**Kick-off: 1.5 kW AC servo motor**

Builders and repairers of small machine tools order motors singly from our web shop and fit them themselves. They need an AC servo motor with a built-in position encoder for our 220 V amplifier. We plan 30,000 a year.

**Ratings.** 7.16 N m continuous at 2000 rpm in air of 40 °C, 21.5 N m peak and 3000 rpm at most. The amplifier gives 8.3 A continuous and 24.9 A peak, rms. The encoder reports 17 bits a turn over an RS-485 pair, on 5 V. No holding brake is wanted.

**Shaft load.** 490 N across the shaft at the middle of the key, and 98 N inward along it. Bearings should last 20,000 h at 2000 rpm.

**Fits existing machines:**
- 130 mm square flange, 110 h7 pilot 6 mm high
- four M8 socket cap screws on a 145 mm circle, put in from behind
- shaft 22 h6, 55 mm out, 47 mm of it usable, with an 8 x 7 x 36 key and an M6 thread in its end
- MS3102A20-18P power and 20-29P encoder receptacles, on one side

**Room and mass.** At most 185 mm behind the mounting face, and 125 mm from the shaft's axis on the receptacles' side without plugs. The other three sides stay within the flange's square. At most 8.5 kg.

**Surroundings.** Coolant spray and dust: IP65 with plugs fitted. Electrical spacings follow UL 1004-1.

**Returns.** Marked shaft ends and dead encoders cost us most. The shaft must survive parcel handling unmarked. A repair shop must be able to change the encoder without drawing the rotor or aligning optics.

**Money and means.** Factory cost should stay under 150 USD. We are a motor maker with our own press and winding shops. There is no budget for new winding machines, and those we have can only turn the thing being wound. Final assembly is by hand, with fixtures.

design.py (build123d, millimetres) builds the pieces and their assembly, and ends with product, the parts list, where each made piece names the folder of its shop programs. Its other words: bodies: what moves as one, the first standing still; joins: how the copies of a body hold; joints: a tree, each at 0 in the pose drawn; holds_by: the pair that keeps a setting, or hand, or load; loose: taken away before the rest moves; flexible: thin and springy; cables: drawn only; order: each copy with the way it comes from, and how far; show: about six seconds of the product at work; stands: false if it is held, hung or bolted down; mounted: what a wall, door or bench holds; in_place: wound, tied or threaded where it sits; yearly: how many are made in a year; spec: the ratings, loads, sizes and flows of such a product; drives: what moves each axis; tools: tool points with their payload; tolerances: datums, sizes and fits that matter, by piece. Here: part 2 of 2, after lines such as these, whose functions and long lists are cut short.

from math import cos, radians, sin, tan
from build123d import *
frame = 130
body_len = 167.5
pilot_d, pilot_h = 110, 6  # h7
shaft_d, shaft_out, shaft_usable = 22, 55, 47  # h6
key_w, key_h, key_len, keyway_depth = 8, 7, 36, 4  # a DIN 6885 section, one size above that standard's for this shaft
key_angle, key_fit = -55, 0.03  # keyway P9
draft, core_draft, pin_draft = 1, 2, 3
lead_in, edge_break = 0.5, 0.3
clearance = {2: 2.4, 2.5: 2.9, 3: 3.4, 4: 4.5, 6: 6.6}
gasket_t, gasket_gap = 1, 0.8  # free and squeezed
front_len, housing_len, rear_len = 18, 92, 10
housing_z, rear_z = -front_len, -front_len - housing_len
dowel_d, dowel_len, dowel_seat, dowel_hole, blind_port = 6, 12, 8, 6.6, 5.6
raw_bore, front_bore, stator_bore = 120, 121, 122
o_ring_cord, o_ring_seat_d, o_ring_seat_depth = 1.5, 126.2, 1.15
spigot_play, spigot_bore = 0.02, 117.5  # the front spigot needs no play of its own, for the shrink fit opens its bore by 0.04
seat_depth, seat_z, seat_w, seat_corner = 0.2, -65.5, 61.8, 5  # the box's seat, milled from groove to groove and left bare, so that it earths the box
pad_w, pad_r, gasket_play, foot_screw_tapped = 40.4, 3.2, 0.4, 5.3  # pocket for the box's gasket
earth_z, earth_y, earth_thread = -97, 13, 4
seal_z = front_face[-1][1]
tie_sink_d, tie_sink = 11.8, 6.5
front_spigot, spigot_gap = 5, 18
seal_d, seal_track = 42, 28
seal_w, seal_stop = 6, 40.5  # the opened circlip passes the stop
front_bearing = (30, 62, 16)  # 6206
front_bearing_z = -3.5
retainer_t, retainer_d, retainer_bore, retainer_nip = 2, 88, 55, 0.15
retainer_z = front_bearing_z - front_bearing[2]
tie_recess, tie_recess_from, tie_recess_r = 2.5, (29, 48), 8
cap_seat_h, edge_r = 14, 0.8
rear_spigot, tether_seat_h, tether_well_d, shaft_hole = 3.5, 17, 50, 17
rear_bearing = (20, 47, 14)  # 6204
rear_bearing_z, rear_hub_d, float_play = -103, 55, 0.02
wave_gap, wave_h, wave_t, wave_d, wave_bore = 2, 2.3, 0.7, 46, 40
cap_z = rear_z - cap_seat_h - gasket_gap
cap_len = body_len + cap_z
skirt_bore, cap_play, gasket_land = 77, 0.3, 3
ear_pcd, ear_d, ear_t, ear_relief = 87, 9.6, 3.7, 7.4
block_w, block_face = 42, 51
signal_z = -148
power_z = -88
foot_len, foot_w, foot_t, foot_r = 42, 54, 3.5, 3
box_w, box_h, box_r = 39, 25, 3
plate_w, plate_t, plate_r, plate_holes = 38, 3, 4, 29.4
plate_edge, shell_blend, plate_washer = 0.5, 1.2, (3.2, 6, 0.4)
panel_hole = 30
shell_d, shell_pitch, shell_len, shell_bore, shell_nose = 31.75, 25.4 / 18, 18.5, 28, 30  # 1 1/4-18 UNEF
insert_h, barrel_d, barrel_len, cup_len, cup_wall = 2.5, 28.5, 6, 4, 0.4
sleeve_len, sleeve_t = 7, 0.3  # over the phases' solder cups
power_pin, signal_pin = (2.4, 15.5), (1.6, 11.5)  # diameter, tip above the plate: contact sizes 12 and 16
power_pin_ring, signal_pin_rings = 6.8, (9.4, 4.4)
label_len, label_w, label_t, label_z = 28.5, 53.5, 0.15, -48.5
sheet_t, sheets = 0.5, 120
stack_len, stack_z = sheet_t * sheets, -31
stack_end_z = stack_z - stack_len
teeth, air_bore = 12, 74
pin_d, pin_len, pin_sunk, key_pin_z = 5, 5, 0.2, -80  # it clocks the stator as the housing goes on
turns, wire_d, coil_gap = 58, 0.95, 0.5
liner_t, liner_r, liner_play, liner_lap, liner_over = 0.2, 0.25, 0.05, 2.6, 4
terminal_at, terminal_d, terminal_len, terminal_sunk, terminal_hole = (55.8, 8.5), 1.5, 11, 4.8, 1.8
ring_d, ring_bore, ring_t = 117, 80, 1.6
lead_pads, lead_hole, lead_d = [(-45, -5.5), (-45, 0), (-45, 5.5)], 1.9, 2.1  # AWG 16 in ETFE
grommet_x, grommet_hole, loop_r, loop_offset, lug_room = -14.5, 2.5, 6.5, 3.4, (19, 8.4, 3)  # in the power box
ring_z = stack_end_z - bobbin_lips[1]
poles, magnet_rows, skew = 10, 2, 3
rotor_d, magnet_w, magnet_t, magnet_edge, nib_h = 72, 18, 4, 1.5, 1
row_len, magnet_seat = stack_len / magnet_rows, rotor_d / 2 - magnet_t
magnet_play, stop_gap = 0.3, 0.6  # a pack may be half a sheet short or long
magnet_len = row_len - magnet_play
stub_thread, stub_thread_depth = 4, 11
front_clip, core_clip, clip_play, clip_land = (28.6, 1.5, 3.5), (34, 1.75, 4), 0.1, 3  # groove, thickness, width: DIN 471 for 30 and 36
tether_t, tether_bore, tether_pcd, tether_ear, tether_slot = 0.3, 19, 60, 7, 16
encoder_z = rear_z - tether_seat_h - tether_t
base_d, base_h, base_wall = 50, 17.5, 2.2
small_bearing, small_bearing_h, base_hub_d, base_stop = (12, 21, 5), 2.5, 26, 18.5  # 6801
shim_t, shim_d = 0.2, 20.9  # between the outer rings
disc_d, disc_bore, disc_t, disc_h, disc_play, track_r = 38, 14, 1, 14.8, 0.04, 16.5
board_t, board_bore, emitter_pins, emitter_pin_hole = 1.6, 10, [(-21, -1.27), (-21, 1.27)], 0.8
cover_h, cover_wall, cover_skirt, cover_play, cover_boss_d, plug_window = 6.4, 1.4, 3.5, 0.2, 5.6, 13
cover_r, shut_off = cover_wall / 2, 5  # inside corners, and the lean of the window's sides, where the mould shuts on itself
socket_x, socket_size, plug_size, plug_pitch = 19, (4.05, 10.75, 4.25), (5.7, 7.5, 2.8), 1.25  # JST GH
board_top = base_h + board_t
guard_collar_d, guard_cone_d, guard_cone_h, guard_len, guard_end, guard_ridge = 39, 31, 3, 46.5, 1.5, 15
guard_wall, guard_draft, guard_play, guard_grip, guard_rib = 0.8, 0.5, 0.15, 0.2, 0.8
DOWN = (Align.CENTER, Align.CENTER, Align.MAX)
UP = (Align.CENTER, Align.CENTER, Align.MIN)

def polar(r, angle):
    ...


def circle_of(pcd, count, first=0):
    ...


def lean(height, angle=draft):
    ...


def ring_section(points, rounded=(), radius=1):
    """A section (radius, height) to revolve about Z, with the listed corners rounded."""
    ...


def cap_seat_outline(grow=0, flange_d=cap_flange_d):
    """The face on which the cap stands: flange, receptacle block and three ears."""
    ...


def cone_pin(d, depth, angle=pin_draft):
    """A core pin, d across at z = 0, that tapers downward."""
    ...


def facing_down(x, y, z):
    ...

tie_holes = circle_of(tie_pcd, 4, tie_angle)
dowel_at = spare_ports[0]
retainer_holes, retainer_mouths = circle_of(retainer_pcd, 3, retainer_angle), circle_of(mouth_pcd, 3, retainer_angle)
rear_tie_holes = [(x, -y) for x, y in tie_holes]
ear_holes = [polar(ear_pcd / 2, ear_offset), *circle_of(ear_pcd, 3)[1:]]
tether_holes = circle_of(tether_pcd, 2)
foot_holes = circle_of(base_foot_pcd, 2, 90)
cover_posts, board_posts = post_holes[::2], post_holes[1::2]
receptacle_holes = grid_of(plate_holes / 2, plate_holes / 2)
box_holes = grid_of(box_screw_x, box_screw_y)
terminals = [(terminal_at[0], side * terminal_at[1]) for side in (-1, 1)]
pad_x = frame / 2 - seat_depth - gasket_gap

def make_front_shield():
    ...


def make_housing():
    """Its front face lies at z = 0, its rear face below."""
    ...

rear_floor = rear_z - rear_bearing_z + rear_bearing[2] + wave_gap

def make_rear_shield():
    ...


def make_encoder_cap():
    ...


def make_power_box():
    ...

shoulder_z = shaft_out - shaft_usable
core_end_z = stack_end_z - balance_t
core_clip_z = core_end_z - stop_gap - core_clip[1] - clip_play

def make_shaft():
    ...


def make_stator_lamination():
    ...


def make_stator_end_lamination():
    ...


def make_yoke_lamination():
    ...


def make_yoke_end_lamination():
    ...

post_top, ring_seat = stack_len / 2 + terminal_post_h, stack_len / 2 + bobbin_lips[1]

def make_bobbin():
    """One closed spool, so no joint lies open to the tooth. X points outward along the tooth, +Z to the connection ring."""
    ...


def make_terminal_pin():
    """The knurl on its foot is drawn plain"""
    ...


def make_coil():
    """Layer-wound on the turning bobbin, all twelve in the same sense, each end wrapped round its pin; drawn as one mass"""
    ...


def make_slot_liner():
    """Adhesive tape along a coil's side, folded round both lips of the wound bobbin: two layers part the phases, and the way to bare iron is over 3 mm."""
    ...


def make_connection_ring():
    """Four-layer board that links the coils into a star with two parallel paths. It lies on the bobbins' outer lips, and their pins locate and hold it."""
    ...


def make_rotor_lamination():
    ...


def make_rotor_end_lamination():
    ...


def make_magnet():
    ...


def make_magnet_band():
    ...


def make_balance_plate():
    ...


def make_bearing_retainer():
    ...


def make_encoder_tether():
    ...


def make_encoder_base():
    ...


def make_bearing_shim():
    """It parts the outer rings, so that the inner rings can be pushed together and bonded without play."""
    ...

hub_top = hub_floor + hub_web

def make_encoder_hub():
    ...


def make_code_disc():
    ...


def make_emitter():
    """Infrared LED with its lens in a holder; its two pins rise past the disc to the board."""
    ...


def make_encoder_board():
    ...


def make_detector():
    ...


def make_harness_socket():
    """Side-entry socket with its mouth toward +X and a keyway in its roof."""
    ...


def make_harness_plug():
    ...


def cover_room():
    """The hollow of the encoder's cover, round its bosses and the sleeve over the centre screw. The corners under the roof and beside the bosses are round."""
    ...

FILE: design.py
def cover_outside():
    r = base_d / 2 + cover_play + cover_wall
    with BuildPart(mode=Mode.PRIVATE) as outside:
        with Locations((0, 0, -cover_skirt)):
            Cone(r + lean(cover_h + cover_skirt), r, cover_h + cover_skirt, align=UP)
        fillet(outside.edges().sort_by(Axis.Z)[-1], cover_r + cover_wall)
    return outside.part


def cover_window(reach=base_d / 2):
    """The notch for the harness plug, open toward the rim."""
    with BuildPart(mode=Mode.PRIVATE) as window:
        with BuildSketch(Plane.YZ.offset(socket_x)):
            with Locations((0, -cover_skirt)):
                Trapezoid(plug_window + 1, cover_h - cover_wall + cover_skirt, 90 - shut_off, align=(Align.CENTER, Align.MIN))
        extrude(amount=reach)
    return window.part


def make_encoder_cover():
    """It stands on the board at z = 0, and its skirt closes the gap to the base."""
    with BuildPart() as cover:
        add(cover_outside())
        add(cover_room(), mode=Mode.SUBTRACT)
        add(cover_window(), mode=Mode.SUBTRACT)
        with Locations((0, 0, cover_h)):
            add(cone_pin(board_bore, cover_h, draft), mode=Mode.SUBTRACT)
        with Locations(*[(x, y, cover_h) for x, y in cover_posts]):
            add(cone_pin(clearance[2] + 0.1, cover_h, draft), mode=Mode.SUBTRACT)
    return cover.part


def cap_gasket_section():
    """A narrow band round the cap's mouth, which three M3 screws can squeeze"""
    with BuildSketch(mode=Mode.PRIVATE) as section:
        add(cap_seat_outline(flange_d=skirt_bore + 2 * gasket_land))
        Circle(skirt_bore / 2, mode=Mode.SUBTRACT)
        with Locations((-block_face / 2, 0)):
            RectangleRounded(block_face - 2 * gasket_land, block_w + 2 * (lean(cap_len) - gasket_land), 1, mode=Mode.SUBTRACT)
        with Locations(*ear_holes):
            Circle(clearance[3] / 2, mode=Mode.SUBTRACT)
    return section.sketch


def make_cap_gasket():
    with BuildPart() as gasket:
        extrude(cap_gasket_section(), amount=gasket_t)
    return gasket.part


def box_gasket_section():
    """Its rim seals. Its middle is the grommet of the phase leads, and leaves the earth lug free"""
    with BuildSketch(mode=Mode.PRIVATE) as section:
        RectangleRounded(pad_w - gasket_play, pad_w - gasket_play, pad_r)
        with Locations(*[(grommet_x, y) for _, y in lead_pads]):
            Circle(grommet_hole / 2, mode=Mode.SUBTRACT)
        with Locations((earth_z - power_z + lug_room[0] / 4, earth_y)):
            RectangleRounded(*lug_room, mode=Mode.SUBTRACT)
    return section.sketch


def make_box_gasket():
    with BuildPart() as gasket:
        extrude(box_gasket_section(), amount=gasket_t)
    return gasket.part


def label_section():
    with BuildSketch(mode=Mode.PRIVATE) as section:
        RectangleRounded(label_len, label_w, 1)
    return section.sketch


def make_rating_label():
    with BuildPart() as label:
        extrude(label_section(), amount=label_t)
    return label.part


def guard_body(grow):
    """The guard's hollow, or with grow its outside: a sleeve with a ridge over the key."""
    flare = lean(guard_len, guard_draft) + grow + guard_play
    length, reach = guard_len + (guard_end if grow else 0), guard_ridge + flare
    with BuildPart(mode=Mode.PRIVATE) as body:
        with BuildSketch():
            with Locations((reach / 2, 0)):
                RectangleRounded(reach, key_w + 0.4 + 2 * flare, 0.6 + grow)
        extrude(amount=length, taper=guard_draft)
        Cone(shaft_d / 2 + flare, shaft_d / 2 + flare - lean(length, guard_draft), length, align=UP)
    return body.part


def guard_room():
    """The hollow with its lead-in, less three ribs that rise toward the closed end and grip the shaft"""
    with BuildPart(mode=Mode.PRIVATE) as room:
        add(guard_body(0))
        with Locations((0, 0, guard_len)):
            with PolarLocations(shaft_d / 2 - guard_grip + guard_rib, 3, 60):
                Cone(0.1, guard_rib, guard_len / 2, align=DOWN, mode=Mode.SUBTRACT)
        Cone(shaft_d / 2 + 2 * guard_wall, shaft_d / 2, guard_cone_h / 2, align=UP)
    return room.part


def make_shaft_guard():
    with BuildPart() as guard:
        add(guard_body(guard_wall))
        r = shaft_d / 2 + guard_wall
        revolve(ring_section([(0, 0), (guard_collar_d / 2, 0), (guard_collar_d / 2 - 0.1, guard_wall), (guard_cone_d / 2, guard_wall + 0.4), (r, guard_cone_h), (0, guard_cone_h)]), Axis.Z)
        add(guard_room(), mode=Mode.SUBTRACT)
    return guard.part


large_pins = [(0, y) for y in (-power_pin_ring, 0, power_pin_ring)]
small_pins = [polar(power_pin_ring + 0.7, a) for a in (-45, 0, 45, 135, 180, 225)]
signal_pins = circle_of(2 * signal_pin_rings[0], 12) + circle_of(2 * signal_pin_rings[1], 5, 18)

# MIL-STD-1651 inserts 20-18 and 20-29: seen from the plug, the letters run clockwise from the shell's key, the outer ring first
power_key, signal_key = 0, 90
power_contacts = dict(zip("BIF", large_pins)) | dict(zip("AHGEDC", small_pins))
signal_contacts = dict(zip("DCBAMLKJHGFE" + "PNTSR", signal_pins))


def receptacle(contacts, key):
    """Shell and insert, standing on its plate at z = 0. The thread is drawn as rings"""
    top, crest, root = plate_t + shell_len, shell_d / 2, shell_d / 2 - 0.6 * shell_pitch
    starts = [plate_t + 2.2 + k * shell_pitch for k in range(10)]
    thread = [point for z in starts for point in ((root, z), (root, z + 0.2), (crest, z + 0.7), (crest, z + 0.9))]
    with BuildPart() as shell:
        with BuildSketch():
            RectangleRounded(plate_w, plate_w, plate_r)
        extrude(amount=plate_t)
        fillet(shell.edges().group_by(Axis.Z)[-1], plate_edge)
        with Locations(*receptacle_holes):
            Hole(1.6)
        revolve(ring_section([(0, -barrel_len), (barrel_d / 2, -barrel_len), (barrel_d / 2, 0.5), (root, 0.5), *thread, (shell_nose / 2, starts[-1] + shell_pitch), (shell_nose / 2, top - 0.4), (shell_nose / 2 - 0.4, top),
                              (shell_bore / 2, top), (shell_bore / 2, plate_t + insert_h), (0, plate_t + insert_h)]), Axis.Z)
        fillet([edge for edge in shell.edges().filter_by(GeomType.CIRCLE) if abs(edge.radius - root) + abs(edge.arc_center.Z - plate_t) < 1e-6], shell_blend)
        with Locations(Rot(0, 0, key) * Pos(shell_bore / 2, 0, plate_t + insert_h)):
            Box(2.4, 2.2, shell_len - insert_h - 2, align=UP)
        for d, places in contacts:
            with Locations(*places):
                Hole(d / 2, top)
    return shell.part


def make_power_receptacle():
    return receptacle([(power_pin[0], large_pins), (signal_pin[0], small_pins)], power_key)


def make_encoder_receptacle():
    return receptacle([(signal_pin[0], signal_pins)], signal_key)


def contact_pin(d, tip):
    with BuildPart() as pin:
        with Locations((0, 0, -barrel_len)):
            Cylinder(d / 2, barrel_len + plate_t + tip, align=UP)
            Cylinder(d / 2 + cup_wall, cup_len, align=DOWN)
        fillet(pin.edges().sort_by(Axis.Z)[-1], d * 0.45)
    return pin.part


def make_cup_sleeve():
    r = power_pin[0] / 2 + cup_wall
    with BuildPart() as sleeve:
        Cylinder(r + sleeve_t, sleeve_len, align=DOWN)
        Hole(r)
    return sleeve.part


def make_receptacle_gasket():
    with BuildPart() as gasket:
        with BuildSketch():
            RectangleRounded(plate_w, plate_w, plate_r)
            Circle(panel_hole / 2, mode=Mode.SUBTRACT)
            with Locations(*receptacle_holes):
                Circle(clearance[3] / 2, mode=Mode.SUBTRACT)
        extrude(amount=gasket_t)
    return gasket.part


def race(bore, outside):
    """Radius of a bearing's inner shoulder, and the radius and pitch radius of its balls."""
    return (bore + 0.32 * (outside - bore)) / 2, 0.15 * (outside - bore), (bore + outside) / 4


def inner_ring(bore, outside, width):
    shoulder, ball, track = race(bore, outside)
    with BuildPart() as ring:
        Cylinder(shoulder, width, align=UP)
        Hole(bore / 2)
        with Locations((0, 0, width / 2)):
            Torus(track, ball + 0.02, mode=Mode.SUBTRACT)
    return ring.part


def outer_ring(bore, outside, width):
    """With both seals, which stand back from the faces, and the row of balls drawn as one ring"""
    shoulder, ball, track = race(bore, outside)
    inside, lip, r, back = shoulder + 0.05, outside / 2 - (outside - bore) * 0.13, outside / 2, 0.3
    with BuildPart() as ring:
        revolve(ring_section([(inside, back), (lip, back), (lip, 0), (r - back, 0), (r, back), (r, width - back), (r - back, width), (lip, width), (lip, width - back), (inside, width - back)]), Axis.Z)
        with Locations((0, 0, width / 2)):
            Torus(track, ball)
    return ring.part


def make_oil_seal():
    """Lip seal; its open side looks outward, against a gearbox's oil."""
    r, lip = seal_d / 2, seal_track / 2 - 0.15
    with BuildPart() as seal:
        revolve(ring_section([(lip + 0.8, 0), (r - 0.4, 0), (r, 0.6), (r, seal_w), (r - 1.6, seal_w), (r - 1.6, 1.6), (lip + 2.4, 1.6), (lip + 2.4, 2.8), (lip + 3, 3.4), (lip + 3, 5.3),
                              (lip + 1.2, 5.3), (lip, 4), (lip + 0.8, 2.2)]), Axis.Z)
    return seal.part


def make_o_ring():
    with BuildPart() as ring:
        Torus((stator_bore + o_ring_cord) / 2, o_ring_cord / 2)
    return ring.part


def make_wave_washer():
    """Three waves, drawn a little higher than the gap in which it sits."""
    with BuildPart() as washer:
        for first in (0, 180):
            for angle in range(first, first + 181, 10):
                x, y = polar(1, angle)
                with BuildSketch(Plane((0, 0, (wave_h - wave_t) / 2 * cos(radians(3 * angle))), x_dir=(x, y, 0), z_dir=(y, -x, 0))):
                    with Locations(((wave_d + wave_bore) / 4, 0)):
                        Rectangle((wave_d - wave_bore) / 2, wave_t)
            loft()
    return washer.part


def circlip(groove_d, thickness, width):
    r = groove_d / 2
    with BuildPart() as clip:
        with BuildSketch():
            with Locations((-0.7, 0)):
                Circle(r + width - 0.7)
            with Locations((r + 2, 0)):
                RectangleRounded(5, 10, 1.5)
            Circle(r, mode=Mode.SUBTRACT)
            with Locations((r + 2, 0)):
                Rectangle(8, 2, mode=Mode.SUBTRACT)
            with Locations((r + 2.5, 2.9), (r + 2.5, -2.9)):
                Circle(1, mode=Mode.SUBTRACT)
        extrude(amount=thickness)
    return clip.part


def make_key():
    """DIN 6885 form C, lying on z = 0 with its square end at x = 0."""
    with BuildPart() as key:
        with BuildSketch():
            SlotOverall(2 * key_len, key_w)
            split(bisect_by=Plane.YZ, keep=Keep.TOP)
        extrude(amount=key_h)
        chamfer(key.edges().group_by(Axis.Z)[-1], 0.3)
    return key.part


def make_dowel():
    with BuildPart() as dowel:
        Cylinder(dowel_d / 2, dowel_len, align=UP)
        chamfer(dowel.edges().filter_by(GeomType.CIRCLE), lead_in)
    return dowel.part


def make_stator_pin():
    """ISO 8752 slotted spring pin, as it sits in its hole."""
    with BuildPart() as pin:
        Cylinder(pin_d / 2, pin_len, align=DOWN)
        chamfer(pin.edges().filter_by(GeomType.CIRCLE), lead_in)
        Hole(pin_d / 2 - 1)
        with Locations((-pin_d / 2, 0)):
            Box(pin_d, 0.6, pin_len, align=DOWN, mode=Mode.SUBTRACT)
    return pin.part


lug_t, lug_len, earth_washer = 0.8, 13, (4.3, 8, 0.5)


def serrated_washer(bore, outside, thickness):
    """DIN 6798 A, pressed flat."""
    with BuildPart() as washer:
        with BuildSketch():
            Circle(outside / 2)
            Circle(bore / 2, mode=Mode.SUBTRACT)
            with PolarLocations(outside / 2, round(1.4 * outside)):
                Rectangle((outside - bore) / 2, 0.4, mode=Mode.SUBTRACT)
        extrude(amount=thickness)
    return washer.part


def make_earth_lug():
    with BuildPart() as lug:
        with BuildSketch():
            Circle(3.6)
            with Locations((lug_len / 2 - 2, 0)):
                Rectangle(lug_len - 4, 3.4)
            Circle(4.3 / 2, mode=Mode.SUBTRACT)
        extrude(amount=lug_t)
        with Locations(Location((lug_len - 6, 0, 2), (0, 90, 0))):
            Cylinder(1.9, 6, align=UP)
    return lug.part


def screw(kind, d, length):
    """Socket cap (ISO 4762), button (ISO 7380) or cross-recessed pan head (ISO 7045)."""
    head_d, head_h, drive = {"cap": {3: (5.5, 3, 2.5), 4: (7, 4, 3), 6: (10, 6, 5)}, "button": {4: (7.6, 2.2, 2.5)},
                             "pan": {2: (4, 1.6, 2), 2.5: (5, 2.1, 2.6), 3: (5.6, 2.4, 3), 4: (8, 3.1, 4.4)}}[kind][d]
    with BuildPart() as part:
        Cylinder(d / 2, length, align=DOWN)
        chamfer(part.edges().sort_by(Axis.Z)[0], d / 10)
        Cylinder(head_d / 2, head_h, align=UP)
        fillet(part.edges().sort_by(Axis.Z)[-1], head_h * {"cap": 0.1, "button": 0.85, "pan": 0.55}[kind])
        with BuildSketch(Plane.XY.offset(head_h)):
            if kind == "pan":
                Rectangle(drive, d / 4)
                Rectangle(d / 4, drive)
            else:
                RegularPolygon(drive / 2, 6, major_radius=False)
        extrude(amount=-0.55 * head_h, mode=Mode.SUBTRACT)
    return part.part


# Frames. The motor lies on a flat side, with its shaft along +x and its receptacles toward -y.
motor = Location(Plane((0, 0, frame / 2), x_dir=(0, 1, 0), z_dir=(1, 0, 0)))
rotor = motor * Rot(0, 0, key_angle)
rear = motor * facing_down(0, 0, rear_z)
cap = motor * facing_down(0, 0, cap_z)
encoder = motor * facing_down(0, 0, encoder_z)
pad = motor * Location(Plane((-pad_x, 0, 0), x_dir=(0, 0, 1), z_dir=(-1, 0, 0)))
box = pad * Pos(power_z, 0, gasket_gap)
power = box * Pos(0, 0, box_h + gasket_gap)
signal = motor * Location(Plane((-block_face - gasket_gap, 0, signal_z), x_dir=(0, 0, 1), z_dir=(-1, 0, 0)))
squeezed = (gasket_gap - gasket_t) / 2
rows = [rotor * Pos(0, 0, stack_z - row_len) * Rot(0, 0, -skew / 2), rotor * Pos(0, 0, stack_z - row_len) * Rot(0, 0, skew / 2) * Rot(180, 0, 0)]
per_row = sheets // magnet_rows
spools = [motor * facing_down(0, 0, stack_z - stack_len / 2) * Rot(0, 0, k * 360 / teeth) for k in range(teeth)]
lug = pad * Pos(earth_z, earth_y)
plug = encoder * Pos(socket_x + socket_size[0] / 2 - 3.2, 0, board_top + 0.6)

if __name__ == "__main__":
    stator_lamination, yoke_lamination, rotor_lamination, rotor_end = make_stator_lamination(), make_yoke_lamination(), make_rotor_lamination(), make_rotor_end_lamination()
    bobbin, terminal_pin, coil, slot_liner, magnet = make_bobbin(), make_terminal_pin(), make_coil(), make_slot_liner(), make_magnet()
    balance_plate, o_ring, receptacle_gasket, cup_sleeve, lock_washer = make_balance_plate(), make_o_ring(), make_receptacle_gasket(), make_cup_sleeve(), serrated_washer(*plate_washer)
    large_pin, small_pin = contact_pin(*power_pin), contact_pin(*signal_pin)
    small_inner, small_outer = inner_ring(*small_bearing), outer_ring(*small_bearing)
    front_screw, rear_screw, box_screw, retainer_screw = screw("cap", 6, 25), screw("cap", 6, 20), screw("cap", 3, 8), screw("button", 4, 10)
    cap_screw, plate_screw, tether_screw, foot_screw, cover_screw = screw("pan", 3, 10), screw("pan", 3, 8), screw("pan", 3, 6), screw("pan", 2.5, 5), screw("pan", 2, 12)
    board_screw = screw("pan", 2, 5)
    small_bearings = [encoder * Pos(0, 0, small_bearing_h + k * (small_bearing[2] + shim_t)) for k in range(2)]

    assembly = Compound(children=[
        motor * make_front_shield(),  # Front shield-1
        motor * Pos(0, 0, housing_z) * make_housing(),  # Housing-1
        rear * make_rear_shield(),  # Rear shield-1
        cap * make_encoder_cap(),  # Encoder cap-1
        box * make_power_box(),  # Power box-1
        pad * Pos(label_z, 0, gasket_gap + seat_depth) * make_rating_label(),  # Rating label-1
        rotor * make_shaft(),  # Shaft-1
        rotor * Location(Plane((shaft_d / 2 - keyway_depth, 0, shaft_out), x_dir=(0, 0, -1), z_dir=(1, 0, 0))) * make_key(),  # Key-1
        rotor * Pos(0, 0, shaft_out - guard_len) * make_shaft_guard(),  # Shaft guard-1
        motor * Pos(0, 0, stack_z - sheet_t) * make_stator_end_lamination(),  # Stator end lamination-1
        *[motor * Pos(0, 0, stack_z - (k + 1) * sheet_t) * stator_lamination for k in range(1, sheets)],  # Stator lamination
        motor * Pos(0, 0, stack_z - sheet_t) * make_yoke_end_lamination(),  # Yoke end lamination-1
        *[motor * Pos(0, 0, stack_z - (k + 1) * sheet_t) * yoke_lamination for k in range(1, sheets)],  # Yoke lamination
        *[spool * bobbin for spool in spools],  # Bobbin
        *[spool * Pos(x, y, post_top - terminal_sunk) * terminal_pin for spool in spools for x, y in terminals],  # Terminal pin
        *[spool * coil for spool in spools],  # Coil
        *[spool * Rot(turn, 0, 0) * slot_liner for spool in spools for turn in (0, 180)],  # Slot liner
        motor * facing_down(0, 0, ring_z) * make_connection_ring(),  # Connection ring-1
        *[row * Pos(0, 0, row_len - sheet_t) * rotor_end for row in rows],  # Rotor end lamination
        *[row * Pos(0, 0, row_len - (k + 1) * sheet_t) * rotor_lamination for row in rows for k in range(1, per_row)],  # Rotor lamination
        *[row * Rot(0, 0, k * 360 / poles) * Pos(magnet_seat, 0, magnet_play / 2) * magnet for row in rows for k in range(poles)],  # Magnet
        rotor * Pos(0, 0, stack_end_z) * make_magnet_band(),  # Magnet band-1
        *[rotor * Pos(0, 0, z) * balance_plate for z in (stack_z, core_end_z)],  # Balance plate
        rotor * Pos(0, 0, retainer_z) * inner_ring(*front_bearing),  # Front bearing inner ring-1
        motor * Pos(0, 0, retainer_z) * outer_ring(*front_bearing),  # Front bearing outer ring-1
        rotor * facing_down(0, 0, rear_bearing_z) * inner_ring(*rear_bearing),  # Rear bearing inner ring-1
        motor * facing_down(0, 0, rear_bearing_z) * outer_ring(*rear_bearing),  # Rear bearing outer ring-1
        motor * Pos(0, 0, retainer_z - retainer_t) * make_bearing_retainer(),  # Bearing retainer-1
        *[motor * facing_down(x, y, retainer_z - retainer_t) * retainer_screw for x, y in retainer_holes],  # Retainer screw
        rotor * Pos(0, 0, front_bearing_z) * circlip(*front_clip),  # Bearing circlip-1
        rotor * Pos(0, 0, core_clip_z) * Rot(0, 0, 180) * circlip(*core_clip),  # Core circlip-1
        pad * Pos(key_pin_z, 0, -pin_sunk) * make_stator_pin(),  # Stator pin-1
        motor * Pos(0, 0, seal_z - seal_w) * make_oil_seal(),  # Oil seal-1
        rear * Pos(0, 0, rear_floor - wave_gap / 2) * make_wave_washer(),  # Wave washer-1
        *[motor * Pos(0, 0, z) * o_ring for z in (housing_z - o_ring_seat_depth / 2, rear_z + o_ring_seat_depth / 2)],  # O-ring
        motor * Pos(*dowel_at, rear_z + dowel_seat - dowel_len) * make_dowel(),  # Dowel-1
        *[motor * Pos(x, y, -tie_sink) * front_screw for x, y in tie_holes],  # Front screw
        *[rear * Pos(x, y, rear_len - tie_recess) * rear_screw for x, y in rear_tie_holes],  # Rear screw
        encoder * Pos(0, 0, -tether_t) * make_encoder_tether(),  # Encoder tether-1
        encoder * make_encoder_base(),  # Encoder base-1
        encoder * make_encoder_hub(),  # Encoder hub-1
        *[place * small_inner for place in small_bearings],  # Encoder bearing inner ring
        *[place * small_outer for place in small_bearings],  # Encoder bearing outer ring
        small_bearings[0] * Pos(0, 0, small_bearing[2]) * make_bearing_shim(),  # Bearing shim-1
        encoder * Pos(0, 0, disc_h) * make_code_disc(),  # Code disc-1
        encoder * make_emitter(),  # Emitter-1
        encoder * Pos(0, 0, base_h) * make_encoder_board(),  # Encoder board-1
        encoder * Pos(-track_r, 0, base_h) * make_detector(),  # Detector-1
        encoder * Pos(socket_x, 0, board_top) * make_harness_socket(),  # Harness socket-1
        plug * make_harness_plug(),  # Harness plug-1
        *[encoder * Pos(x, y, board_top) * board_screw for x, y in board_posts],  # Board screw
        encoder * Pos(0, 0, board_top) * make_encoder_cover(),  # Encoder cover-1
        *[encoder * Pos(x, y, board_top + cover_h) * cover_screw for x, y in cover_posts],  # Cover screw
        *[encoder * facing_down(x, y, -tether_t) * foot_screw for x, y in foot_holes],  # Foot screw
        *[encoder * Pos(x, y) * tether_screw for x, y in tether_holes],  # Tether screw
        encoder * Pos(0, 0, hub_top) * screw("cap", stub_thread, 12),  # Centre screw-1
        rear * Pos(0, 0, cap_seat_h + squeezed) * make_cap_gasket(),  # Cap gasket-1
        *[cap * Pos(x, y, ear_t) * cap_screw for x, y in ear_holes],  # Cap screw
        pad * Pos(power_z, 0, squeezed) * make_box_gasket(),  # Box gasket-1
        *[box * Pos(x, y, foot_t) * box_screw for x, y in box_holes],  # Box screw
        lug * make_earth_lug(),  # Earth lug-1
        lug * Pos(0, 0, lug_t) * serrated_washer(*earth_washer),  # Earth washer-1
        lug * Pos(0, 0, lug_t + earth_washer[2]) * screw("pan", earth_thread, 6),  # Earth screw-1
        power * make_power_receptacle(),  # Power receptacle-1
        *[power * Pos(x, y) * large_pin for x, y in large_pins],  # Phase pin
        *[power * Pos(x, y, -barrel_len) * cup_sleeve for x, y in large_pins],  # Cup sleeve
        *[power * Pos(x, y) * small_pin for x, y in small_pins],  # Auxiliary pin
        signal * make_encoder_receptacle(),  # Encoder receptacle-1
        *[signal * Pos(x, y) * small_pin for x, y in signal_pins],  # Signal pin
        *[place * Pos(0, 0, squeezed - gasket_gap) * receptacle_gasket for place in (power, signal)],  # Receptacle gasket
        *[place * Pos(x, y, plate_t) * lock_washer for place in (power, signal) for x, y in receptacle_holes],  # Receptacle washer
        *[place * Pos(x, y, plate_t + plate_washer[2]) * plate_screw for place in (power, signal) for x, y in receptacle_holes],  # Receptacle screw
    ])


def copies(name, count, first=1):
    return [f"{name}-{k}" for k in range(first, first + count)]


def point(place, x, y, z):
    return [round(v, 3) for v in (place * Pos(x, y, z)).position]


def way(place, x, y, z):
    return [round(b - a, 3) for a, b in zip(point(place, 0, 0, 0), point(place, x, y, z))]


def wire(d, colour, *stations):
    """A lead on the frame, through stations (place, point, direction)."""
    return {"d": d, "finish": f"{colour} plastic", "through": [["frame", point(place, *at), way(place, *along)] for place, at, along in stations]}


cup_z = -barrel_len - cup_len
lead_z = ring_z - ring_t - lead_d / 2
loop_low, loop_mid, loop_high = (lead_d / 2 + 0.2 + k * loop_r for k in range(3))
RISE, FALL, AHEAD, BACK = (0, 0, 1), (0, 0, -1), (1, 0, 0), (-1, 0, 0)


def phase_lead(colour, start, pin):
    """From the ring through the grommet, then one loop in the box, which lets the receptacle out for soldering."""
    x, y = start
    over = pin[1] - loop_offset
    return wire(lead_d, colour, (motor, (x, y, lead_z), BACK), (motor, (-ring_d / 2, y, lead_z), BACK), (box, (grommet_x, y, -gasket_gap / 2), RISE),
                (box, (grommet_x, (y + over) / 2, loop_mid), (0, (over - y) / 12, 1)), (box, (grommet_x + loop_r, over, loop_high), AHEAD), (box, (loop_r, over, loop_high), AHEAD),
                (box, (2 * loop_r, over + loop_offset / 2, loop_mid), (0, 0.2, -1)), (box, (loop_r, pin[1], loop_low), BACK), (box, (0, pin[1], loop_mid), RISE), (power, (*pin, cup_z), RISE))

def harness_lead(colour, k, letter):
    """Up from the plug, then one turn over the encoder's cover, which lets the cap off before the plug is pulled. The leads cross at different heights to their cups."""
    y, level = k * plug_pitch, board_top + plug_size[2] / 2 + 0.6
    low, r = level + 2 * harness_bend, harness_loop - y
    return wire(1, colour, (plug, (plug_size[0], y, plug_size[2] / 2), AHEAD), (encoder, (harness_x, y, level), AHEAD), (encoder, (harness_x + harness_bend, y, level + harness_bend), RISE),
                (encoder, (harness_x, y, low), BACK), (encoder, (0, y, low), BACK), (encoder, (-r, harness_loop, low + 0.6), (0, 1, 0)), (encoder, (0, harness_loop + r, low + 1.2), AHEAD),
                (encoder, (r, harness_loop, low + 1.8), (0, -1, 0)), (encoder, (0, y, low + 2.4), BACK), (encoder, (-16, 1.5 * y, low + 2.6 + 2 * k), BACK), (signal, (*signal_contacts[letter], cup_z), RISE))


harness_x, harness_bend, harness_loop = 26.5, 4.5, 13
phase_leads = [phase_lead(*lead) for lead in zip(("black", "white", "red"), lead_pads, large_pins)]

# The earth lead has the same loop, so that the box comes off far enough to reach its screw.
earth_lead = wire(lead_d, "#8fb82a", (lug, (lug_len, 0, 2), AHEAD), (box, (10.5, earth_y, loop_mid), RISE), (box, (4, 12, loop_high), (-1, -0.17, 0)), (box, (-9, 10, loop_high), (-1, -0.17, 0)),
                  (box, (-15.5, 8.6, loop_mid), (0, -0.17, -1)), (box, (-9, 7.6, loop_low), AHEAD), (box, (-2.5, 7.6, loop_mid), RISE), (power, (*power_contacts["E"], cup_z), (-0.6, -0.6, 1)))

# From the plug's first pin to its last: 5 V, 0 V, the serial pair, the shield
harness = [harness_lead(*lead) for lead in (("brown", -2, "S"), ("blue", -1, "R"), ("green", 0, "A"), ("white", 1, "B"), ("grey", 2, "L"))]

FRONT, REAR, SIDE = [1, 0, 0], [-1, 0, 0], [0, -1, 0]
star_sheets, yoke_sheets = ([f"{name} end lamination-1", *copies(f"{name} lamination", sheets - 1)] for name in ("Stator", "Yoke"))
rotor_packs = [[f"Rotor end lamination-{k + 1}", *copies("Rotor lamination", per_row - 1, 1 + k * (per_row - 1))] for k in range(magnet_rows)]
rotor_sheets = [sheet for pack in rotor_packs for sheet in pack]
bobbins, coils, magnets = copies("Bobbin", teeth), copies("Coil", teeth), copies("Magnet", poles * magnet_rows)
terminal_pins, liners, sleeves = copies("Terminal pin", 2 * teeth), copies("Slot liner", 2 * teeth), copies("Cup sleeve", len(large_pins))
power_unit = ["Power receptacle-1", *copies("Phase pin", len(large_pins)), *copies("Auxiliary pin", len(small_pins))]
signal_unit = ["Encoder receptacle-1", *copies("Signal pin", len(signal_pins))]
black, bright = "#1c1c1f paint", "steel"
power_name, signal_name = "MS3102A20-18P receptacle, 9 contacts, 500 V 23 A", "MS3102A20-29P receptacle, 17 contacts"


def put(names, side=None, travel=40):
    step = {"put": [names] if isinstance(names, str) else names}
    return step | ({"from": side, "travel": travel} if side else {})


def packed(name, pack, side):
    """The blanking station presses each sheet onto the one before, and gives off the pack as one piece."""
    return {"group": name, "steps": [put(pack[0]), *[put(sheet, side, 1) for sheet in pack[1:]]]}


def wound(k):
    """A bobbin is pinned, wound on a spindle and lined, away from the stator."""
    return {"group": f"pole {k + 1}", "steps": [
        put(bobbins[k]),
        put(terminal_pins[2 * k:2 * k + 2], REAR, 10),
        {"put": [coils[k]], "in_place": "wound"},
        *[put(liners[2 * k + n], way(spools[k], 0, side, 0), 5) for n, side in enumerate((1, -1))],
    ]}


sheet_steel = {"material": "electrical steel M400-50A", "finish": bright}

product = {
    "name": "AC servo motor, 130 mm flange, 1.5 kW",
    "yearly": 30000,
    "pieces": {
        "Front shield": {"folder": "front_shield", "material": "aluminium A380", "finish": black},
        "Housing": {"folder": "housing", "material": "aluminium 6063-T6", "finish": black},
        "Rear shield": {"folder": "rear_shield", "material": "aluminium A380", "finish": black},
        "Encoder cap": {"folder": "encoder_cap", "material": "aluminium A380", "finish": black},
        "Power box": {"folder": "power_box", "material": "aluminium A380", "finish": black},
        "Rating label": {"folder": "rating_label", "material": "PET", "finish": "#dcdcdc plastic"},
        "Shaft": {"folder": "shaft", "material": "steel C45", "finish": bright},
        "Shaft guard": {"folder": "shaft_guard", "material": "LDPE", "finish": "#35a3e3 plastic", "flexible": True},
        "Stator lamination": {"folder": "stator_lamination", **sheet_steel},
        "Stator end lamination": {"folder": "stator_end_lamination", **sheet_steel},
        "Yoke lamination": {"folder": "yoke_lamination", **sheet_steel},
        "Yoke end lamination": {"folder": "yoke_end_lamination", **sheet_steel},
        "Rotor lamination": {"folder": "rotor_lamination", **sheet_steel},
        "Rotor end lamination": {"folder": "rotor_end_lamination", **sheet_steel},
        "Bobbin": {"folder": "bobbin", "material": "PBT-GF30 V0", "finish": "#e8e2cf plastic"},
        "Connection ring": {"folder": "connection_ring", "material": "FR4", "finish": "green plastic"},
        "Balance plate": {"folder": "balance_plate", "material": "aluminium 5052-H32", "finish": "aluminium"},
        "Bearing retainer": {"folder": "bearing_retainer", "material": "mild steel S235", "finish": "zinc steel"},
        "Encoder tether": {"folder": "encoder_tether", "material": "stainless spring steel 301", "finish": "stainless steel", "flexible": True},
        "Encoder base": {"folder": "encoder_base", "material": "aluminium A380", "finish": "aluminium"},
        "Encoder hub": {"folder": "encoder_hub", "material": "stainless steel 303", "finish": "stainless steel"},
        "Encoder board": {"folder": "encoder_board", "material": "FR4", "finish": "green plastic"},
        "Encoder cover": {"folder": "encoder_cover", "material": "PBT-GF30 V0", "finish": "dark grey plastic"},
        "Cap gasket": {"folder": "cap_gasket", "material": "rubber NBR", "finish": "black rubber"},
        "Box gasket": {"folder": "box_gasket", "material": "rubber NBR", "finish": "black rubber"},
        "Coil": {"bought": f"enamelled copper winding wire {wire_d} mm, class F, {turns} turns", "material": "copper", "finish": "copper", "grams": 65},
        "Slot liner": {"bought": f"adhesive polyester insulating tape 21 x {liner_t}, class F", "material": "PET", "finish": "white plastic", "flexible": True},
        "Terminal pin": {"bought": f"knurled tinned brass bobbin pin {terminal_d} x {terminal_len}", "material": "brass", "finish": "tin"},
        "Magnet": {"bought": f"sintered NdFeB loaf magnet N48SH {magnet_len:g} x {magnet_w} x {magnet_t}, nickel plated", "material": "steel", "finish": "nickel", "grams": 13},
        "Magnet band": {"bought": "resin-impregnated glass banding tape", "material": "glass", "finish": "#c9b36a plastic", "grams": 8},
        "Key": {"bought": "parallel key DIN 6885 C 8 x 7 x 36", "material": "steel C45", "finish": bright},
        "Front bearing inner ring": {"bought": "deep-groove ball bearing 6206-2RS", "material": "bearing steel 100Cr6", "finish": bright, "grams": 60},
        "Front bearing outer ring": {"bought": "deep-groove ball bearing 6206-2RS", "material": "bearing steel 100Cr6", "finish": bright, "grams": 140},
        "Rear bearing inner ring": {"bought": "deep-groove ball bearing 6204-2RS", "material": "bearing steel 100Cr6", "finish": bright, "grams": 33},
        "Rear bearing outer ring": {"bought": "deep-groove ball bearing 6204-2RS", "material": "bearing steel 100Cr6", "finish": bright, "grams": 73},
        "Encoder bearing inner ring": {"bought": "BEARING 6801"},
        "Encoder bearing outer ring": {"bought": "BEARING 6801"},
        "Bearing circlip": {"bought": "circlip DIN 471 30 x 1.5", "material": "spring steel", "finish": "blackened steel", "flexible": True},
        "Core circlip": {"bought": "circlip DIN 471 36 x 1.75", "material": "spring steel", "finish": "blackened steel", "flexible": True},
        "Stator pin": {"bought": "slotted spring pin ISO 8752 5 x 5", "material": "spring steel", "finish": "blackened steel"},
        "Earth washer": {"bought": "serrated lock washer DIN 6798 A 4.3", "material": "spring steel", "finish": "zinc steel"},
        "Receptacle washer": {"bought": "serrated lock washer DIN 6798 A 3.2", "material": "spring steel", "finish": "blackened steel"},
        "Bearing shim": {"bought": "bearing shim ring 18.5 x 20.9 x 0.2", "material": "stainless steel 304", "finish": "stainless steel"},
        "Cup sleeve": {"bought": "polyolefin heat-shrink sleeve 4.8 x 7, 600 V, 135 C", "material": "HDPE", "finish": "black plastic"},
        "Oil seal": {"bought": "radial shaft seal 28 x 42 x 6 NBR", "material": "rubber NBR", "finish": "black rubber", "grams": 9},
        "Wave washer": {"bought": f"wave spring washer {wave_bore} x {wave_d} x {wave_t}, three waves, free height 3.5, 150 N at {wave_gap}", "material": "spring steel", "finish": "blackened steel", "flexible": True},
        "O-ring": {"bought": "ORING 122x1.5", "material": "rubber NBR"},
        "Dowel": {"bought": "ISO2338 6x12"},
        "Code disc": {"bought": "chrome-on-glass code disc 38 x 14 x 1, 2048 lines, index and three ten-pole commutation tracks U, V, W", "material": "glass", "finish": "clear", "grams": 2.5},
        "Emitter": {"bought": "infrared LED 850 nm 20 mA with collimating lens in a holder, 125 C grade", "material": "PBT-GF30", "finish": "black plastic", "grams": 0.6},
        "Detector": {"bought": "photodiode array chip 3.3 V with sine, cosine, A, B, Z and U, V, W outputs, DFN-10, 125 C grade", "material": "glass", "finish": "black plastic", "grams": 0.05},
        "Harness socket": {"bought": "JST GH socket SM05B-GHS-TB, 5 pins", "material": "PA6", "finish": "#efe6cf plastic", "grams": 0.3},
        "Harness plug": {"bought": "JST GH plug GHR-05V-S, 5 pins", "material": "PA6", "finish": "white plastic", "grams": 0.2},
        "Earth lug": {"bought": "ring terminal M4 for 1.5 mm2", "material": "copper", "finish": "tin", "grams": 0.8},
        "Power receptacle": {"bought": power_name, "material": "aluminium", "finish": black, "grams": 36},
        "Phase pin": {"bought": power_name, "material": "brass", "finish": "silver"},
        "Auxiliary pin": {"bought": power_name, "material": "brass", "finish": "silver"},
        "Encoder receptacle": {"bought": signal_name, "material": "aluminium", "finish": black, "grams": 35},
        "Signal pin": {"bought": signal_name, "material": "brass", "finish": "silver"},
        "Receptacle gasket": {"bought": "flange gasket for shell size 20, 1 mm", "material": "rubber NBR", "finish": "black rubber"},
        "Front screw": {"bought": "ISO4762 M6x25", "finish": "blackened steel"},
        "Rear screw": {"bought": "ISO4762 M6x20", "finish": "blackened steel"},
        "Box screw": {"bought": "ISO4762 M3x8", "finish": "blackened steel"},
        "Receptacle screw": {"bought": "ISO7045 M3x8", "finish": "blackened steel"},
        "Cap screw": {"bought": "ISO7045 M3x10", "finish": "blackened steel"},
        "Retainer screw": {"bought": "ISO7380 M4x10", "finish": "blackened steel"},
        "Centre screw": {"bought": "ISO4762 M4x12"},
        "Tether screw": {"bought": "ISO7045 M3x6"},
        "Foot screw": {"bought": "ISO7045 M2.5x5"},
        "Board screw": {"bought": "ISO7045 M2x5"},
        "Cover screw": {"bought": "ISO7045 M2x12"},
        "Earth screw": {"bought": "ISO7045 M4x6"},
    },
    "bodies": {
        "frame": ["Front shield-1"],
        "rotor": ["Shaft-1", "Key-1", *rotor_sheets, *magnets, "Magnet band-1", *copies("Balance plate", 2), "Front bearing inner ring-1", "Rear bearing inner ring-1", "Bearing circlip-1", "Core circlip-1",
                  "Encoder hub-1", *copies("Encoder bearing inner ring", 2), "Code disc-1", "Centre screw-1"],
        "guard": ["Shaft guard-1"],
    },
    "joins": [
        *[[a, b, "press"] for pack in (star_sheets, yoke_sheets, *rotor_packs) for a, b in zip(pack, pack[1:])],  # the interlocks
        *[[star, yoke, "press"] for star, yoke in zip(star_sheets, yoke_sheets)],
        *[[sheet, "Housing-1", "press"] for sheet in yoke_sheets],  # the housing is shrunk on
        *[[coil, bobbin, "tie"] for coil, bobbin in zip(coils, bobbins)],
        *[[pin, bobbins[k // 2], "press"] for k, pin in enumerate(terminal_pins)],
        *[[pin, part, "solder"] for k, pin in enumerate(terminal_pins) for part in (coils[k // 2], "Connection ring-1")],
        *[[liner, bobbins[k // 2], "glue"] for k, liner in enumerate(liners)],  # the varnish that then bonds the whole stator isn't drawn
        *[[sleeve, pin, "press"] for sleeve, pin in zip(sleeves, copies("Phase pin", len(large_pins)))],  # shrunk on
        *[[piece, "Shaft-1", "press"] for piece in (*rotor_sheets, *copies("Balance plate", 2), "Front bearing inner ring-1", "Rear bearing inner ring-1", "Key-1")],
        *[[magnet, rotor_packs[k // poles][per_row // 2], "glue"] for k, magnet in enumerate(magnets)],
        ["Magnet band-1", "Magnet-1", "tie"],
        *[[clip, "Shaft-1", "snap"] for clip in ("Bearing circlip-1", "Core circlip-1")],
        ["Stator pin-1", "Housing-1", "press"],
        ["Oil seal-1", "Front shield-1", "press"],
        ["Dowel-1", "Housing-1", "press"],
        *[[ring, "Encoder base-1", "glue"] for ring in copies("Encoder bearing outer ring", 2)],
        *[[ring, "Encoder hub-1", "glue"] for ring in copies("Encoder bearing inner ring", 2)],  # pushed together with 10 N while the bond cures
        ["Code disc-1", "Encoder hub-1", "glue"],
        ["Centre screw-1", "Shaft-1", "glue"],  # thread-locker, for the shaft turns both ways
        ["Emitter-1", "Encoder base-1", "glue"],
        *[[part, "Encoder board-1", "solder"] for part in ("Emitter-1", "Detector-1", "Harness socket-1")],
        ["Harness plug-1", "Harness socket-1", "press"],  # it latches; the latch isn't drawn
        ["Rating label-1", "Housing-1", "glue"],
    ],
    "joints": [
        {"name": "shaft", "type": "hinge", "on": "frame", "moves": "rotor", "at": point(motor, 0, 0, 0), "axis": FRONT},
        {"name": "guard", "type": "slide", "on": "rotor", "moves": "guard", "at": point(motor, 0, 0, shoulder_z), "axis": FRONT, "range": [0, 70], "loose": True, "holds_by": ["Shaft guard-1", "Shaft-1"]},
    ],
    # All twelve coils drive all twenty magnets, with 0.99 N m an ampere; one of each is named
    "drives": [{"joint": "shaft", "by": ["Coil-1", "Magnet-1"], "rated": 7.16, "peak": 21.5, "speed": 3000 * 6, "brake": False}],
    "tools": [{"on": "Shaft-1", "at": point(motor, 0, 0, shaft_out), "payload_kg": 50}],
    # Power rail: three phases from the 220 V amplifier, 123 V and 8.3 A at the rated point and 24.9 A at the peak, on pins F (red, U), I (white, V)
    #   and B (black, W) of the power receptacle, by AWG 16 leads to the connection ring and its twelve coils.
    # Earth: pin E, screwed to bare metal of the housing. Shields, cap and box stand on machined faces that are masked from the paint, and the
    #   receptacles' serrated washers bite through the shells' coating.
    # Encoder rail: 5 V, 0.15 A at most, from the amplifier on pins S and R of the encoder receptacle, by the harness to the encoder board,
    #   which feeds emitter and detector. Its chips are 125 C grades. Position goes back as an RS-485 pair, past a TVS array, on pins A and B; pin L is the shield.
    # There is no brake and no fan. Fuse, overload protection and the stop button's contactor belong to the amplifier, in the cabinet.
    "cables": [*phase_leads, earth_lead, *harness],
    # The screws of earth lug, box and receptacles are set dry, for they carry the earth. All others have thread-locker; only the centre screw's is listed
    "order": [
        put("Front shield-1"),
        put(["Front bearing outer ring-1", "Front bearing inner ring-1"], REAR),
        put("Bearing retainer-1", REAR),
        put(copies("Retainer screw", 3), REAR),
        packed("front pack", rotor_packs[0], REAR),
        packed("rear pack", rotor_packs[1], FRONT),
        {"group": "rotor", "steps": [
            put("Shaft-1"),
            *[put(piece, REAR, travel) for piece, travel in (("Balance plate-1", 115), ("@front pack", 112), ("@rear pack", 82), ("Balance plate-2", 52))],
            put("Core circlip-1", REAR, 50),
            *[put(magnet, way(rows[k // poles], *polar(1, k * 360 / poles), 0), 15) for k, magnet in enumerate(magnets)],
            {"put": ["Magnet band-1"], "in_place": "wound"},
            put(["Rear bearing inner ring-1", "Rear bearing outer ring-1"], REAR, 45),
        ]},
        put("@rotor", REAR, 90),
        put("Bearing circlip-1", FRONT, 65),
        packed("star", star_sheets, REAR),
        packed("yoke", yoke_sheets, REAR),
        *[wound(k) for k in range(teeth)],
        {"group": "housing", "steps": [put("Housing-1"), put("Stator pin-1", SIDE, 10), put("Dowel-1", REAR, 15)]},
        {"group": "stator", "steps": [
            put("@star"),
            *[put(f"@pole {k + 1}", way(spool, 1, 0, 0), 18) for k, spool in enumerate(spools)],
            put("@yoke", FRONT, 72),
            put("Connection ring-1", REAR, 10),
            put("@housing", FRONT, 95),
        ]},
        put("O-ring-1", REAR, 130),
        put("@stator", REAR, 135),
        put(copies("Front screw", 4), FRONT),
        put(["O-ring-2", "Wave washer-1"], REAR),
        put("Rear shield-1", REAR, 45),
        put(copies("Rear screw", 4), REAR),
        put("Oil seal-1", FRONT, 60),
        put("Earth lug-1", SIDE),
        put("Earth washer-1", SIDE),
        put("Earth screw-1", SIDE),
        put("Box gasket-1", SIDE),
        put("Power box-1", SIDE),
        put(copies("Box screw", 4), SIDE),
        put("Receptacle gasket-1", SIDE),
        {"group": "power receptacle", "steps": [put(power_unit), put(sleeves, [0, 1, 0], 10)]},
        put("@power receptacle", SIDE),
        put(copies("Receptacle washer", 4), SIDE),
        put(copies("Receptacle screw", 4), SIDE),
        {"group": "encoder", "steps": [
            put("Encoder base-1"),
            put(["Encoder bearing outer ring-1", "Encoder bearing inner ring-1"], REAR, 20),
            put("Bearing shim-1", REAR, 10),
            put(["Encoder bearing outer ring-2", "Encoder bearing inner ring-2"], REAR, 20),
            put("Emitter-1", REAR, 20),
            put("Encoder hub-1", REAR, 25),
            put("Code disc-1", REAR, 10),
            {"group": "board", "steps": [put("Encoder board-1"), put("Detector-1", FRONT, 5), put("Harness socket-1", REAR, 5)]},
            put("@board", REAR, 10),
            put(copies("Board screw", 3), REAR, 10),  # tightened once the board is shifted to the best sine and cosine, before the emitter is soldered
            put("Encoder cover-1", REAR, 15),
            put(copies("Cover screw", 3), REAR, 20),
            put("Encoder tether-1", FRONT, 10),
            put(copies("Foot screw", 2), FRONT, 10),
        ]},
        put("@encoder", REAR, 25),
        put("Centre screw-1", REAR, 25),
        put(copies("Tether screw", 2), REAR),
        # Phasing: direct current from U to V and W pulls the rotor to its electrical zero, and the encoder stores that angle. So the hub may sit any way round.
        put("Harness plug-1", [0, 1, 0], 20),
        put("Cap gasket-1", REAR),
        put("Encoder cap-1", REAR, 45),
        put(copies("Cap screw", 3), REAR, 50),
        put("Receptacle gasket-2", SIDE),
        put(signal_unit, SIDE),
        put(copies("Receptacle washer", 4, 5), SIDE),
        put(copies("Receptacle screw", 4, 5), SIDE),
        put("Key-1", way(rotor, 1, 0, 0), 15),
        put("Rating label-1", SIDE, 10),
        put("Shaft guard-1", FRONT, 55),
    ],
    "show": [{"move": {"guard": 70}, "seconds": 1}, {"move": {"shaft": 90}, "seconds": 0.7}, {"move": {"shaft": -90}, "seconds": 0.8},
             {"move": {"shaft": 1080}, "seconds": 2.5, "steady": True}, {"move": {"guard": 0}, "seconds": 1}],
    # The registers that set both bearing seats to the stator's bore, and the pilot and shaft end that fit the machine
    "tolerances": {
        "Housing": {"features": [{"at": [front_bore / 2, 0, -front_spigot], "size": "H7"}, {"at": [stator_bore / 2, 0, rear_spigot - housing_len], "size": "H7"}]},
        "Front shield": {"features": [{"at": [front_bore / 2, 0, housing_z - front_spigot / 2], "size": "h6"}, {"at": [0, 0, pilot_h / 2], "d": pilot_d, "size": "h7"}]},
        "Rear shield": {"features": [{"at": [(stator_bore - spigot_play) / 2, 0, -rear_spigot / 2], "size": "h6"}]},
        "Shaft": {"features": [{"at": [0, 0, shaft_out - shaft_usable / 2], "d": shaft_d, "size": "h6"}]},
    },
    "stands": False,
    "mounted": ["Front shield-1"],
    "spec": {
        "size": [body_len + shaft_out + guard_end, None, frame],
        "grams": 7500,
        "volts": 220,
        "watts": 1500,
        "ip": 65,  # with the cables' plugs on
        "mates": [["Front shield-1", "PCD 145"], ["Shaft-1", "M6"]],
        "loads": [{"on": "Shaft-1", "newtons": 490, "way": [0, 0, -1], "at": point(motor, 0, 0, shaft_out - key_len / 2)}, {"on": "Shaft-1", "newtons": 98, "way": REAR}, {"joint": "shaft", "newton_metres": 21.5}],
    },
}
